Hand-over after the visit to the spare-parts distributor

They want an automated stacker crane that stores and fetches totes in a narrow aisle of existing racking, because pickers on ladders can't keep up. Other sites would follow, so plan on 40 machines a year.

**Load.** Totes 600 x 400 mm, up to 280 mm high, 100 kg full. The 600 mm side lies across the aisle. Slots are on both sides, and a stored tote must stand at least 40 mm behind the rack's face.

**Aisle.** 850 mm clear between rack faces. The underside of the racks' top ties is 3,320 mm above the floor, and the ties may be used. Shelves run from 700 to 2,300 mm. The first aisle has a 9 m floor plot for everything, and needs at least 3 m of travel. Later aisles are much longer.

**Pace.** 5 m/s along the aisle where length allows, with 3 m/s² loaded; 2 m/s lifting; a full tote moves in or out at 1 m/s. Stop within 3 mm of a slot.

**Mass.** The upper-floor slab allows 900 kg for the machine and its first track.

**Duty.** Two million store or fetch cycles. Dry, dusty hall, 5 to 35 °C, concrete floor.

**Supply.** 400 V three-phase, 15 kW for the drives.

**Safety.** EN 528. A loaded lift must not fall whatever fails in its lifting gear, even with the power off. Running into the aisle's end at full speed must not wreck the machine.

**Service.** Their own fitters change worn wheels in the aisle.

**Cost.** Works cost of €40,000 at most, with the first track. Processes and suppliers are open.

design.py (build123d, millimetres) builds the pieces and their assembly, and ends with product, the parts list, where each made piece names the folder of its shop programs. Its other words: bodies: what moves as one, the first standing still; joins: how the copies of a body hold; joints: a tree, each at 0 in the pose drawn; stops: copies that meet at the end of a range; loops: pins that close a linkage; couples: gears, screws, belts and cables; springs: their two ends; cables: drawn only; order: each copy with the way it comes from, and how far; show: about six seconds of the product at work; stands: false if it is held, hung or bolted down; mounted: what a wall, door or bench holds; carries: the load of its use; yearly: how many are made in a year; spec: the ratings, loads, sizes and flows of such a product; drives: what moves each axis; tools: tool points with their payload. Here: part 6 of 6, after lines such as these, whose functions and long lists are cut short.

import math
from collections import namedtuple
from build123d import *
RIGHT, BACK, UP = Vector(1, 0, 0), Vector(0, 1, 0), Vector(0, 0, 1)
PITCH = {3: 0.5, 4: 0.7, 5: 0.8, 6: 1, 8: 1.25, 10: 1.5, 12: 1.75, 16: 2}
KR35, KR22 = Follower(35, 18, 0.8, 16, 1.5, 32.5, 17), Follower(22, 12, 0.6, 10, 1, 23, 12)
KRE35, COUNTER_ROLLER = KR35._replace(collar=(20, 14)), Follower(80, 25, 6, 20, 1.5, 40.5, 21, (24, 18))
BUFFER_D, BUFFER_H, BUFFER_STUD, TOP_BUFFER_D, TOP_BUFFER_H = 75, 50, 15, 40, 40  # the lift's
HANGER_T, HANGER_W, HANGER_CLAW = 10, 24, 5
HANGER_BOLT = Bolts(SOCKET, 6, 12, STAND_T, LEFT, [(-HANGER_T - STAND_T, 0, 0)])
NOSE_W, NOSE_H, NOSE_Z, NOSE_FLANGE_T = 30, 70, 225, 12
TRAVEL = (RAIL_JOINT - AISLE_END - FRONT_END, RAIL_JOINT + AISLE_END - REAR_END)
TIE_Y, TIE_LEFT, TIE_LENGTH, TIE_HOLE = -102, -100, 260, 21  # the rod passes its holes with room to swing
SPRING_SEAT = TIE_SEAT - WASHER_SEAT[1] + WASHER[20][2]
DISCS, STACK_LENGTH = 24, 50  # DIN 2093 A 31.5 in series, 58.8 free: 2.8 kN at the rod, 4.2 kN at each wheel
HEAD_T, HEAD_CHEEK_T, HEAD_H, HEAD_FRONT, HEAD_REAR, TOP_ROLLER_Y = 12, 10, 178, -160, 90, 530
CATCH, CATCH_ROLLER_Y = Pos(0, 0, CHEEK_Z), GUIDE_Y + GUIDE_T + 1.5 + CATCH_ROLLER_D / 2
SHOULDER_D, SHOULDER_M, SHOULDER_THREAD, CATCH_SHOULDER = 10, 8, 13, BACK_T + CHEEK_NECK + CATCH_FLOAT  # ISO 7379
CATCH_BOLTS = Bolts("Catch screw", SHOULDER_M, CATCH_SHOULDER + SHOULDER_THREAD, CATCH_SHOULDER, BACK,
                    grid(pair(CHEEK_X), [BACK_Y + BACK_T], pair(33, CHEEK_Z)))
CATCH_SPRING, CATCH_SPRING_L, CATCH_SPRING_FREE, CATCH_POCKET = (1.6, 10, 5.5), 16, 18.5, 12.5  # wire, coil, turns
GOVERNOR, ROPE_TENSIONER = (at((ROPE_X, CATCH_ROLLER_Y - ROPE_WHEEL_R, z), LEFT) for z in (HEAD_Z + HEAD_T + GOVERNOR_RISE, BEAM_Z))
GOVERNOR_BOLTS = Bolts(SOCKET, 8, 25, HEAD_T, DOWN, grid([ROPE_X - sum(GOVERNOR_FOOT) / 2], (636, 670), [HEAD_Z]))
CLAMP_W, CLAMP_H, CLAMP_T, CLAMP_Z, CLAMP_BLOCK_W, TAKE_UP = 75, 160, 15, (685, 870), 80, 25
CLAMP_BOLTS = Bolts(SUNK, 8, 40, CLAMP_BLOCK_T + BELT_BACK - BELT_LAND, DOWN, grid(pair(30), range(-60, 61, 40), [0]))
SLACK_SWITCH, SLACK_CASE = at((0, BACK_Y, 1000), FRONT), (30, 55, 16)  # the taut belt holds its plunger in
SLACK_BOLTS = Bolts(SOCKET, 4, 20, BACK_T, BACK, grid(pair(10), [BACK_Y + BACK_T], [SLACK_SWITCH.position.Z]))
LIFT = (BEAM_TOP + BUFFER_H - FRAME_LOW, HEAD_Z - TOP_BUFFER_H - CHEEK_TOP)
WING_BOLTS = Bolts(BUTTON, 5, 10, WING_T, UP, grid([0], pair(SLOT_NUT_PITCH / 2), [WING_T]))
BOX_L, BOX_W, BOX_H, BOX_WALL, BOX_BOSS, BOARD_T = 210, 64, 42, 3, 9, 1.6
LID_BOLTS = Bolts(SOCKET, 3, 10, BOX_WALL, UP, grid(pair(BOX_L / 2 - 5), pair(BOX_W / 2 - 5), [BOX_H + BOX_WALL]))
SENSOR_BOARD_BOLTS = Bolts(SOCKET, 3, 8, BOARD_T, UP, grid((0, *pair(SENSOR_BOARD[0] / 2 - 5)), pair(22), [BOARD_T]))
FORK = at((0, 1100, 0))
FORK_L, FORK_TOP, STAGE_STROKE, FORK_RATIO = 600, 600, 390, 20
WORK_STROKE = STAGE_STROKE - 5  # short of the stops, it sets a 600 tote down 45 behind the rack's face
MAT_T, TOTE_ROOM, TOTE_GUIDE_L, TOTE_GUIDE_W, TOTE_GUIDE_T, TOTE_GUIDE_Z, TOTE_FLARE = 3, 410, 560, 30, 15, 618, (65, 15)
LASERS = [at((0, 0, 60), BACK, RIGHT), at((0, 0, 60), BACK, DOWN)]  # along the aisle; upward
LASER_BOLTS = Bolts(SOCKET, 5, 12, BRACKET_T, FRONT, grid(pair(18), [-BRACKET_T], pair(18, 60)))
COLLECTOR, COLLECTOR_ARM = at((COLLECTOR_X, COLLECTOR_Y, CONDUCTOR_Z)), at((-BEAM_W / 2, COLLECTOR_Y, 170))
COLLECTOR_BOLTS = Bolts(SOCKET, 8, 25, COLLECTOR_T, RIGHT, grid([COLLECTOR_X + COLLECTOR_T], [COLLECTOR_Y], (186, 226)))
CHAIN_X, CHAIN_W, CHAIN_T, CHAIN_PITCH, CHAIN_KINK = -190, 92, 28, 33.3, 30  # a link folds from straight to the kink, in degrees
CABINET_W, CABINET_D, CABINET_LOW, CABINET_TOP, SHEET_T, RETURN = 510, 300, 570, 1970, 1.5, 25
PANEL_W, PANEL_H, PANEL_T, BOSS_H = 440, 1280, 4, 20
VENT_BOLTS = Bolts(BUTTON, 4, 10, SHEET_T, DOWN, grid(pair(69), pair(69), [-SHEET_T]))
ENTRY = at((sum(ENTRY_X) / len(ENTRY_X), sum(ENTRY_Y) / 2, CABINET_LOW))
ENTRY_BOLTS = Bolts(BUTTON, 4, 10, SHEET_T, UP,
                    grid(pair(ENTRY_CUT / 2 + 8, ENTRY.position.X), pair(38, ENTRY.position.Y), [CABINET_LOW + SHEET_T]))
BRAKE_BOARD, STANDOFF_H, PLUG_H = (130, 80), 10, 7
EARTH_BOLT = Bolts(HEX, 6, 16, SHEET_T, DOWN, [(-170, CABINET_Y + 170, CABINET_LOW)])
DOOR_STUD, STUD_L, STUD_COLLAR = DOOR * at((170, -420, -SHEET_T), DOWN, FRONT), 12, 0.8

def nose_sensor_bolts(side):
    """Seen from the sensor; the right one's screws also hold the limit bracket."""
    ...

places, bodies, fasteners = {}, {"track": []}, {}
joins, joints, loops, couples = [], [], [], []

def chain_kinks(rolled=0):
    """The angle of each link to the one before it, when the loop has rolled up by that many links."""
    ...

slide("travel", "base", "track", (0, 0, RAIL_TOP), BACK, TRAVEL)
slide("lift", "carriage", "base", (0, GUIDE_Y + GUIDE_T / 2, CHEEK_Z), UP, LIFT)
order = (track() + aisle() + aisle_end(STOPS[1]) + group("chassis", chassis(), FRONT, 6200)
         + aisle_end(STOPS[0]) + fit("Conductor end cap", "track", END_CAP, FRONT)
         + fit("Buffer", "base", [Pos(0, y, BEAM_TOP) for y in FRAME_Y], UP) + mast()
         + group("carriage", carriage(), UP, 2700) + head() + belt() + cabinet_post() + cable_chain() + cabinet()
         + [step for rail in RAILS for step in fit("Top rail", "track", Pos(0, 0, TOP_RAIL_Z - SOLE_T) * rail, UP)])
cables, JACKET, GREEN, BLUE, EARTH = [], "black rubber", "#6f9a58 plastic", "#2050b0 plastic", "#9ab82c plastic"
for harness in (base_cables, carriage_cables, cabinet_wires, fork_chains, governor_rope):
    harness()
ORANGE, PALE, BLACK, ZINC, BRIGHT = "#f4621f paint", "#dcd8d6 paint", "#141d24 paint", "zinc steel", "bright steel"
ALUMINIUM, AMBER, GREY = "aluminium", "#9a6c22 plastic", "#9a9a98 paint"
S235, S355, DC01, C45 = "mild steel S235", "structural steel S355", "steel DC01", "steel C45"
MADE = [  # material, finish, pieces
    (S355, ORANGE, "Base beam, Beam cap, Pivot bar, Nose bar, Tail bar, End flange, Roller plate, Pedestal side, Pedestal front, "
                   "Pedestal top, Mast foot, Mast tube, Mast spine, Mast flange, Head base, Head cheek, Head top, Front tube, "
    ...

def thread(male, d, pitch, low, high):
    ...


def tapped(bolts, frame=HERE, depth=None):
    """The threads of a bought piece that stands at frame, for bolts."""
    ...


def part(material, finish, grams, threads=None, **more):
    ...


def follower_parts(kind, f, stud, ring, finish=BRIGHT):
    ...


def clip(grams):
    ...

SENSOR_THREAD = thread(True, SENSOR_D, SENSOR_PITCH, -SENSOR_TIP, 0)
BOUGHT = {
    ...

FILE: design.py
    "cam follower KR35-X-PP, cylindrical ring, stud M16 x 1.5": follower_parts("Mast roller", KR35, 95, 75),
    "cam follower KRE35-X-PP, cylindrical ring, eccentric collar 20, stud M16 x 1.5":
        follower_parts("Eccentric roller", KRE35, 107, 75),
    "stud roller 80 x 25 with a polyurethane tyre, 1.5 kN rolling, 10 kN static, eccentric collar 24, stud M20 x 1.5":
        follower_parts("Counter roller", COUNTER_ROLLER, 270, 400, AMBER),
    "cam follower KR22-X-PP, cylindrical ring, stud M10 x 1": follower_parts("Fork roller", KR22, 25, 20),
    "timing belt AT10, 50 wide, polyurethane with steel cords, open, 5850 long": {"Lift belt": part("rubber", "black rubber",
                                                                                                    1700, flexible=True)},
    "timing pulley AT10, steel, 48 teeth, 50 mm belt, bore 35, keyway": {"Hoist pulley": part(C45, "blackened steel", 4000)},
    "toothed clamp plate AT10 for a 50 belt, 160 x 75 x 15, 8 x M8": {
        "Belt clamp": part("aluminium", ALUMINIUM, 420, tapped(CLAMP_BOLTS, depth=CLAMP_T))},
    "progressive roller safety gear for a 12 guide, 250 kg, 2.6 m/s: two blocks with their linkage": {
        "Safety catch": part("steel", "blackened steel", 1950, tapped(CATCH_BOLTS, CATCH)[2:]),
        "Catch roller": part("steel", BRIGHT, 27), "Catch linkage": part("steel", ZINC, 350), "Catch lever": part("steel", ZINC, 95)},
    f"compression spring DIN 2098 {CATCH_SPRING[0]} x {CATCH_SPRING[1]}, {CATCH_SPRING_FREE} free, ends ground": {
        "Catch spring": part("spring steel", ZINC, 2.7)},
    f"shoulder screw ISO 7379 {SHOULDER_D} x {CATCH_SHOULDER}, M{SHOULDER_M}": {
        "Catch screw": part("steel", "blackened steel", 33, thread(True, SHOULDER_M, PITCH[SHOULDER_M], -SHOULDER_THREAD, 0))},
    "overspeed governor 120 for a 4 steel rope, trips at 2.6 m/s, with safety switch and 6.2 m of rope": {
        "Governor housing": part("aluminium", GREY, 1200, tapped(GOVERNOR_BOLTS, GOVERNOR)),
        "Governor wheel": part("steel", ZINC, 650)},
    "sprung tension pulley 120 for a 4 governor rope": {
        "Rope tensioner": part("aluminium", GREY, 950), "Rope tensioner wheel": part("PA6", "black plastic", 120)},
    "disc spring stack, 24 x DIN 2093 A 31.5 in series, 58.8 free": {"Disc spring stack": part("spring steel",
                                                                                               "blackened steel", 188)},
    f"ROD M16x{TIE_LENGTH}": {"Tie rod": {}},
    "ISO4035 M10x1": {"Roller nut": {"finish": ZINC}},
    "ISO4035 M16x1.5": {"Eccentric roller nut": {"finish": ZINC}},
    "ISO4035 M20x1.5": {"Counter roller nut": {"finish": ZINC}},
    "DIN6799 4": {"Hinge clip": {"flexible": True}},
    "ISO2338 8x40": {"Rail dowel": {}},
    "ISO2338 10x30": {"Mast dowel": {}},
    "bore circlip DIN 472 80 x 2.5, groove 83.5 x 2.65": {"Wheel circlip": clip(22)},
    "bore circlip DIN 472 47 x 1.75, groove 49.5 x 1.85": {"Roller circlip": clip(6)},
    "shaft circlip DIN 471 30 x 1.5, groove 28.6 x 1.6": {"Pivot circlip": clip(3)},
    "shaft circlip DIN 471 15 x 1, groove 14.3 x 1.1": {"Pinion circlip": clip(1)},
    "parallel key DIN6885 A 12 x 8 x 45, steel C45": {"Wheel key": part(C45, BRIGHT, 32)},
    "parallel key DIN6885 A 10 x 8 x 50, steel C45": {"Shaft key": part(C45, BRIGHT, 30)},
    "parallel key DIN6885 A 6 x 6 x 32, steel C45": {"Gear key": part(C45, BRIGHT, 9)},
    "flanged composite bush 30 x 34 x 26, flange 42": {"Pivot bush": part("steel", "bronze", 46)},
    "sintered bush 15 x 21 x 20": {"Pinion bush": part("sintered bronze", "bronze", 23)},
    "heavy washer DIN 7349 M12": {"Heavy washer": part("steel", ZINC, 27)},
    "heavy washer DIN 7349 M16": {"Tie rod washer": part("steel", ZINC, 48)},
    "large washer ISO 7093 M8": {"Large washer": part("steel", ZINC, 6)},
    "shoulder screw ISO 7379 10 x 10, M8": {"Shoulder screw": part("steel", "blackened steel", 21, thread(True, 8, 1.25, -13, 0))},
    "leaf chain AL 222, 177 pitches, with an M6 anchor bolt pinned to each end": {
        "Leaf chain": part("steel", "blackened steel", 35),
        "Chain anchor": part("steel", ZINC, 11, thread(True, 6, 1, -30, 0)),
        "Chain tensioner": part("steel", ZINC, 15, thread(True, 6, 1, -50, 0))},
    "concrete anchor screw 12 x 120, hexagon flange head": {"Rail anchor": part("steel", ZINC, 62, hosted=True)},
    "concrete anchor screw 12 x 90, hexagon flange head": {"Post anchor": part("steel", ZINC, 37, hosted=True)},
    "concrete anchor screw 12 x 110, hexagon flange head": {"Plate anchor": part("steel", ZINC, 57, hosted=True)},
    "hydraulic buffer, stroke 500, 10 kJ, 25 kN, front flange 90": {
        "Aisle buffer body": part("steel", ZINC, 6800), "Aisle buffer rod": part("steel", "chrome", 3200)},
    "rubber stop buffer 75 x 50, stud M12": {"Buffer": part("rubber", "black rubber", 380, thread(True, 12, 1.75, -BUFFER_STUD, 0))},
    "rubber stop buffer 40 x 40, stud M8": {"Top buffer": part("rubber", "black rubber", 80, thread(True, 8, 1.25, -HEAD_T, 0))},
    "ribbed tube plug 140 x 60": {"Frame plug": part("LDPE", "black plastic", 34)},
    "snap-in hole plug 60": {"Hole plug": part("LDPE", "black plastic", 10)},
    "ribbed tube plug 80 x 40": {"Arm plug": part("LDPE", "black plastic", 14)},
    "three-way corner cube for 30 x 30 profile": {"Corner cube": part("aluminium", GREY, 50)},
    "double slot nut M5, slot 8": {"Slot nut": part("steel", ZINC, 17, tapped(WING_BOLTS, Pos(0, 0, 0.5), 4.8))},
    "rail sweeper, strip brush 118 long": {"Brush holder": part("aluminium", ALUMINIUM, 60),
                                           "Bristles": part("PA6", "#10203c plastic", 12)},
    "conductor rail, 4 poles, 400 V 100 A, IP23, two 3 m lengths with plug-in joiners, joint cover, end cap and end feed": {
        "Conductor housing": part("PVC", "#f08a62 plastic", 4500), "Conductor bar": part("copper", "copper", 900),
        "Conductor joiner": part("copper", "copper", 25), "Joint cover": part("PVC", "#f08a62 plastic", 80),
        "Conductor end cap": part("PVC", "#f08a62 plastic", 130), "Feed box": part("PVC", "#f4621f plastic", 450),
        "Mains gland": part("PA6", "light grey plastic", 15)},
    "hanger clamp for a conductor rail 35 x 140, with an M6 nut": {
        "Conductor hanger": part("PA6", "black plastic", 45, tapped(HANGER_BOLT, depth=HANGER_T))},
    "current collector, 4 sprung arms, 400 V 60 A": {
        "Collector": part("PA6", "black plastic", 800, tapped(COLLECTOR_BOLTS, COLLECTOR, 20)),
        "Collector shoe": part("copper", "copper", 45)},
    "laser distance sensor, 50 m, Ethernet with PoE, M12 plug": {
        "Laser": part("aluminium", "#22344c paint", 750, tapped(LASER_BOLTS, LASERS[0])),
        "Laser lens": part("glass", "#e01830 plastic", 8)},
    "barcode reader, Ethernet with PoE, M12 plug": {"Barcode reader": part("aluminium", GREY, 270, tapped(nose_sensor_bolts(-1)))},
    "optical obstacle sensor 24 V, M12 plug": {"Obstacle sensor": part("aluminium", "#b4b8c4 paint",
                                                                       200, tapped(nose_sensor_bolts(1)))},
    "sensor front glass 40 x 28": {"Sensor window": part("glass", "#1c3c5c plastic", 5)},
    "inductive proximity switch M12 x 1, 24 V, range 4 on all metals": {"Proximity switch": part("brass", "nickel",
                                                                                                 30, SENSOR_THREAD)},
    "inductive proximity switch M12 x 1, 24 V, non-flush, range 10 on all metals": {
        "Arm proximity switch": part("brass", "nickel", 30, SENSOR_THREAD)},
    "retro-reflective photo eye M12 x 1, 24 V": {"Photo eye": part("brass", "nickel", 30, SENSOR_THREAD)},
    "diffuse photo sensor M12 x 1, 24 V, range 400": {"Slot sensor": part("brass", "nickel", 30, SENSOR_THREAD)},
    "bistable magnetic switch M12 x 1, 24 V, range 40": {"Zone switch": part("brass", "nickel", 30, SENSOR_THREAD)},
    "switching magnet, ring 20 x 5.5 x 6": {"Zone magnet": part("steel", "nickel", 13)},
    "position switch with roller plunger, 24 V, 30 x 55 x 16": {
        "Slack belt switch": part("zinc", GREY, 110, tapped(SLACK_BOLTS, SLACK_SWITCH))},
    "prism reflector 28, stud M12 x 1": {"Reflector": part("acrylic", "red plastic", 6, thread(True, 12, 1, -10, 0))},
    "hex lock nut M12x1, 17 across flats": {"Sensor nut": part("brass", "nickel", 4, thread(False, 12, 1, 0, 4))},
    "through-beam light barrier 24 V, sender or receiver": {"Height barrier": part("ABS", "#7a3a34 plastic", 40)},
    "junction box 210 x 64 x 45 with glands": {
        "Junction box": part("ABS", "light grey plastic", 185,
                             tapped(LID_BOLTS) + tapped(SENSOR_BOARD_BOLTS, Pos(0, 0, -BOX_BOSS))),
        "Junction box lid": part("ABS", "light grey plastic", 43)},
    "cable chain link 92 x 28, pitch 33.3, bend radius 63": {"Chain link": part("PA6-GF30", "black plastic", 28)},
    "cable chain end bracket 92 x 28 with pins and strain relief": {"Fixed chain bracket": part("PA6-GF30", "black plastic", 60)},
    "cable chain end bracket 92 x 28 with eyes and strain relief": {"Moving chain bracket": part("PA6-GF30", "black plastic", 75)},
    "braking resistor 25 ohm 1.5 kW in a vented case, with thermal switch": {"Braking resistor": part("steel", "#c4c6c8 paint",
                                                                                                      4200)},
    "industrial WLAN client with panel aerial, PoE, M12 plug": {"Radio link": part("ASA", "#f4ece8 plastic", 1100)},
    "signal tower 24 V, three LED lamps, on a stem M20 x 1.5": {
        "Tower stem": part("aluminium", "#e4e8ec paint", 220, thread(True, 20, 1.5, -10, 0)),
        "Green lamp": part("PC", "#30c070 plastic", 30),
        "Amber lamp": part("PC", "#f4d040 plastic", 30), "Red lamp": part("PC", "#e83848 plastic", 30)},
    "cable gland M20 x 1.5, nylon, IP68": {"Cable gland": part("PA6", "light grey plastic", 13, thread(True, 20, 1.5, -9, 0))},
    "hex lock nut M20x1.5, 24 across flats, 3 high": {"Gland nut": part("brass", "nickel", 5, thread(False, 20, 1.5, 0, 3))},
    "cable entry plate with strain relief, 18 cables": {"Cable entry": part("PA6", "black plastic",
                                                                            160, tapped(ENTRY_BOLTS, ENTRY))},
    "earth stud M6 x 16, brass, hexagon head": {"Earth stud": part("brass", "brass", 6, thread(True, 6, 1, -EARTH_BOLT.length, 0))},
    "welded earth stud M6 x 12, ISO 13918 PT": {"Welded earth stud": part(S235, "copper",
                                                                        3, thread(True, 6, 1, STUD_COLLAR, STUD_L))},
    "serrated lock washer DIN 6798 A 6.4": {"Earth lock washer": part("spring steel", ZINC, 0.4)},
    "ring cable lug DIN 46234 6-10": {"Earth lug": part("copper", "nickel", 3)},
    "round weld nut M8 x 20": {"Weld boss": part(S235, "bare steel", 32, thread(False, 8, 1.25, 0, BOSS_H))},
    "rubber strain-relief grommet for a 30 hole and two 4 cables": {"Cable bush": part("rubber", "black rubber", 13)},
    "cable clamp for four cables, clips into slot 8": {"Cable cleat": part("PA6", "black plastic", 35)},
    "hexagon standoff M3 x 10, male-female": {
        "Standoff": part("brass", "nickel", 2, thread(False, 3, 0.5, -7, 0) + thread(True, 3, 0.5, -STANDOFF_H - 6, -STANDOFF_H))},
    "top-hat rail 35 x 7.5, 380 long": {"Din rail": part("steel", ZINC, 130)},
    "servo drive 400 V, 14 A (35 peak), safe torque off, shared DC link": {"Servo drive": part("aluminium", "#30343a plastic",
                                                                                               3200)},
    "servo drive 400 V, 3 A (9 peak), safe torque off, shared DC link": {"Fork servo drive": part("aluminium", "#30343a plastic",
                                                                                                  1300)},
    "three-phase mains filter 400 V 42 A": {"Mains filter": part("aluminium", ALUMINIUM, 1400)},
    "terminal block 400 V, 10 mm2, 3 phases and earth, clip-on": {"Mains terminals": part("PA6", "grey plastic", 110)},
    "protective earth terminal block, 10 mm2, 10 ways, clip-on, its foot bonds the rail": {"Earth terminals": part("PA6", EARTH, 150)},
    "terminal block 24 V, 1.5 mm2, 8 x 3 ways, clip-on": {"Sensor terminals": part("PA6", "grey plastic", 200)},
    "circuit breaker 3 poles, D32, clip-on": {"Circuit breaker": part("PA6", "white plastic", 360)},
    "contactor 3 poles 40 A, coil 24 V, mirror contact, clip-on": {"Contactor": part("PA6", "dark grey plastic", 600)},
    "power supply 400 V to 24 V, 240 W, clip-on": {"Power supply": part("aluminium", ALUMINIUM, 1000)},
    "programmable motion controller 24 V, clip-on": {"Controller": part("PC", "#46545e plastic", 430)},
    "safety controller 24 V, two channels, clip-on": {"Safety controller": part("PC", "#f0c818 plastic", 350)},
    "fail-safe input and output module 24 V, 24 + 8, clip-on": {"Input output module": part("PC", "#46545e plastic", 310)},
    "network switch 24 V, 8 ports with PoE, clip-on": {"Network switch": part("aluminium", "#2c5c8c paint", 300)},
    "flag hinge 60, welded, with a grooved pin": {"Hinge pin leaf": part(S235, PALE, 40), "Hinge door leaf": part(S235, PALE, 20)},
    "self-adhesive soft foam door seal 20 x 21": {"Door seal": part("foam", "black rubber", 90)},
    "quarter-turn cam lock 19, cam 35": {
        "Lock barrel": part("zinc", "chrome", 21, thread(True, 19, 1, -18.6, 0)), "Lock spindle": part("zinc", "chrome", 22),
        "Lock cam": part("steel", ZINC, 8), "Lock nut": part("steel", ZINC, 3, thread(False, 19, 1, 0, 3))},
    "latching mushroom emergency stop switch with two opening contacts, for a 22.3 hole": {
        "Stop button": part("PA6", "red plastic", 28, thread(True, 22, 1.5, -13, 0)),
        "Stop contacts": part("PA6", "grey plastic", 32, thread(False, 22, 1.5, -15, -SHEET_T))},
    "main isolator switch 3 poles 40 A, centre fixing 22 mm": {
        "Isolator handle": part("PA6", "#f0c818 plastic", 60, thread(True, 22, 1.5, -13, 0)),
        "Isolator contacts": part("PA6", "grey plastic", 190, thread(False, 22, 1.5, -15, -SHEET_T))},
    "filter fan 24 V 6 W, 60 m3/h": {"Filter fan": part("ABS", "light grey plastic", 450, tapped(VENT_BOLTS))},
    "outlet filter 150 x 150": {"Outlet filter": part("ABS", "light grey plastic", 170, tapped(VENT_BOLTS))}}


def run(start, end, seconds):
    """From one slot to another, each given by its travel and by the links that the chain has rolled; it starts and stops softly."""
    count, moves = abs(end[1] - start[1]), []
    clock = [seconds * math.acos(1 - 2 * k / count) / math.pi for k in range(count + 1)]
    for k in range(1, count + 1):
        travel, rolled = (a + (b - a) * k / count for a, b in zip(start, end))
        turns = [(f"chain link {n}", a - b) for n, (a, b) in enumerate(zip(chain_kinks(round(rolled)), chain_kinks()), 1)]
        move = {"travel": travel, "lift": 2 * CHAIN_PITCH * rolled, **dict(turns[1:-5])}  # the links at the ends hang free
        moves.append({"move": move, "seconds": round(clock[k] - clock[k - 1], 3), "steady": count > 1})
    return moves


def reach(stroke):
    return [{"move": {"fork": stroke}, "seconds": 0.7}]


product = {
    "name": "Mini-load stacker crane",
    "yearly": 40,
    "pieces": {**{name: {"folder": name.lower().replace(" ", "_"), "material": material, "finish": finish}
                  for material, finish, names in MADE for name in names.split(", ")},
               **{name: {"bought": unit, **data} for unit, parts in BOUGHT.items() for name, data in parts.items()},
               **fasteners},
    "bodies": bodies,
    "joins": joins,
    "joints": joints,
    "loops": loops,
    "couples": couples,
    "stops": [{"joint": "travel", "at": TRAVEL[0], "between": ["End plate-1", "Aisle buffer rod-2"]},
              {"joint": "travel", "at": TRAVEL[1], "between": ["End plate-2", "Aisle buffer rod-1"]},
              {"joint": "lift", "at": LIFT[0], "between": ["Front tube-1", "Buffer-1"]},
              {"joint": "lift", "at": LIFT[1], "between": ["Roller cheek-1", "Top buffer-1"]},
              {"joint": "fork", "at": -STAGE_STROKE, "between": ["Sheave block-1", "Fork stop-1"]},
              {"joint": "fork", "at": STAGE_STROKE, "between": ["Sheave block-2", "Fork stop-2"]}],
    "springs": [{"copy": "Disc spring stack-1", "from": ["clamp arm", [SPRING_SEAT, TIE_Y, NOSE_Z]],
                 "to": ["rod arm", [SPRING_SEAT + STACK_LENGTH, TIE_Y, NOSE_Z]]}],
    # Travel: two motors x 15 N m x 6 x 0.95 / 105 mm. Lift: 15 N m x 12 x 0.95 / 76.4 mm.
    # Fork: 2.4 N m x 20 x 0.9 / 60 mm at the middle stage; the platen goes twice as far and as fast.
    "drives": [{"joint": "travel", "by": ["Servo stator-1", "Servo rotor-1"], "rated": 1630,
                "peak": 4120, "speed": 5000, "brake": True},
               {"joint": "lift", "by": ["Servo stator-3", "Servo rotor-3"], "rated": 2240,
                "peak": 5670, "speed": 2000, "brake": True},
               {"joint": "fork", "by": ["Fork servo stator-1", "Fork servo rotor-1"],
                "rated": 720, "peak": 2000, "speed": 940, "brake": True}],
    "tools": [{"on": "Fork platen-1", "at": FORK.position + UP * (FORK_TOP + MAT_T), "payload_kg": 100}],
    "carries": [{"on": ["Fork platen-1"], "newtons": 1000}],
    "cables": cables,
    "order": order,
    "show": (run((0, 0), (-2200, 16), 1.8) + reach(WORK_STROKE) + run((-2200, 16), (-2200, 17), 0.3) + reach(0)
             + run((-2200, 17), (0, 1), 1.8) + reach(-WORK_STROKE) + run((0, 1), (0, 0), 0.3) + reach(0)),
    "spec": {"grams": 680000, "volts": 400, "watts": 15000},
    "stands": False,
    # The floor holds the anchors; the top rail hangs from the racks' ties, which are left out with the racks
    "mounted": [name for name in bodies["track"] if name.startswith(
        ("Sole plate", "Joint plate", "Stop foot", "Conductor foot", "Rail anchor", "Plate anchor", "Post anchor", "Top rail"))],
}
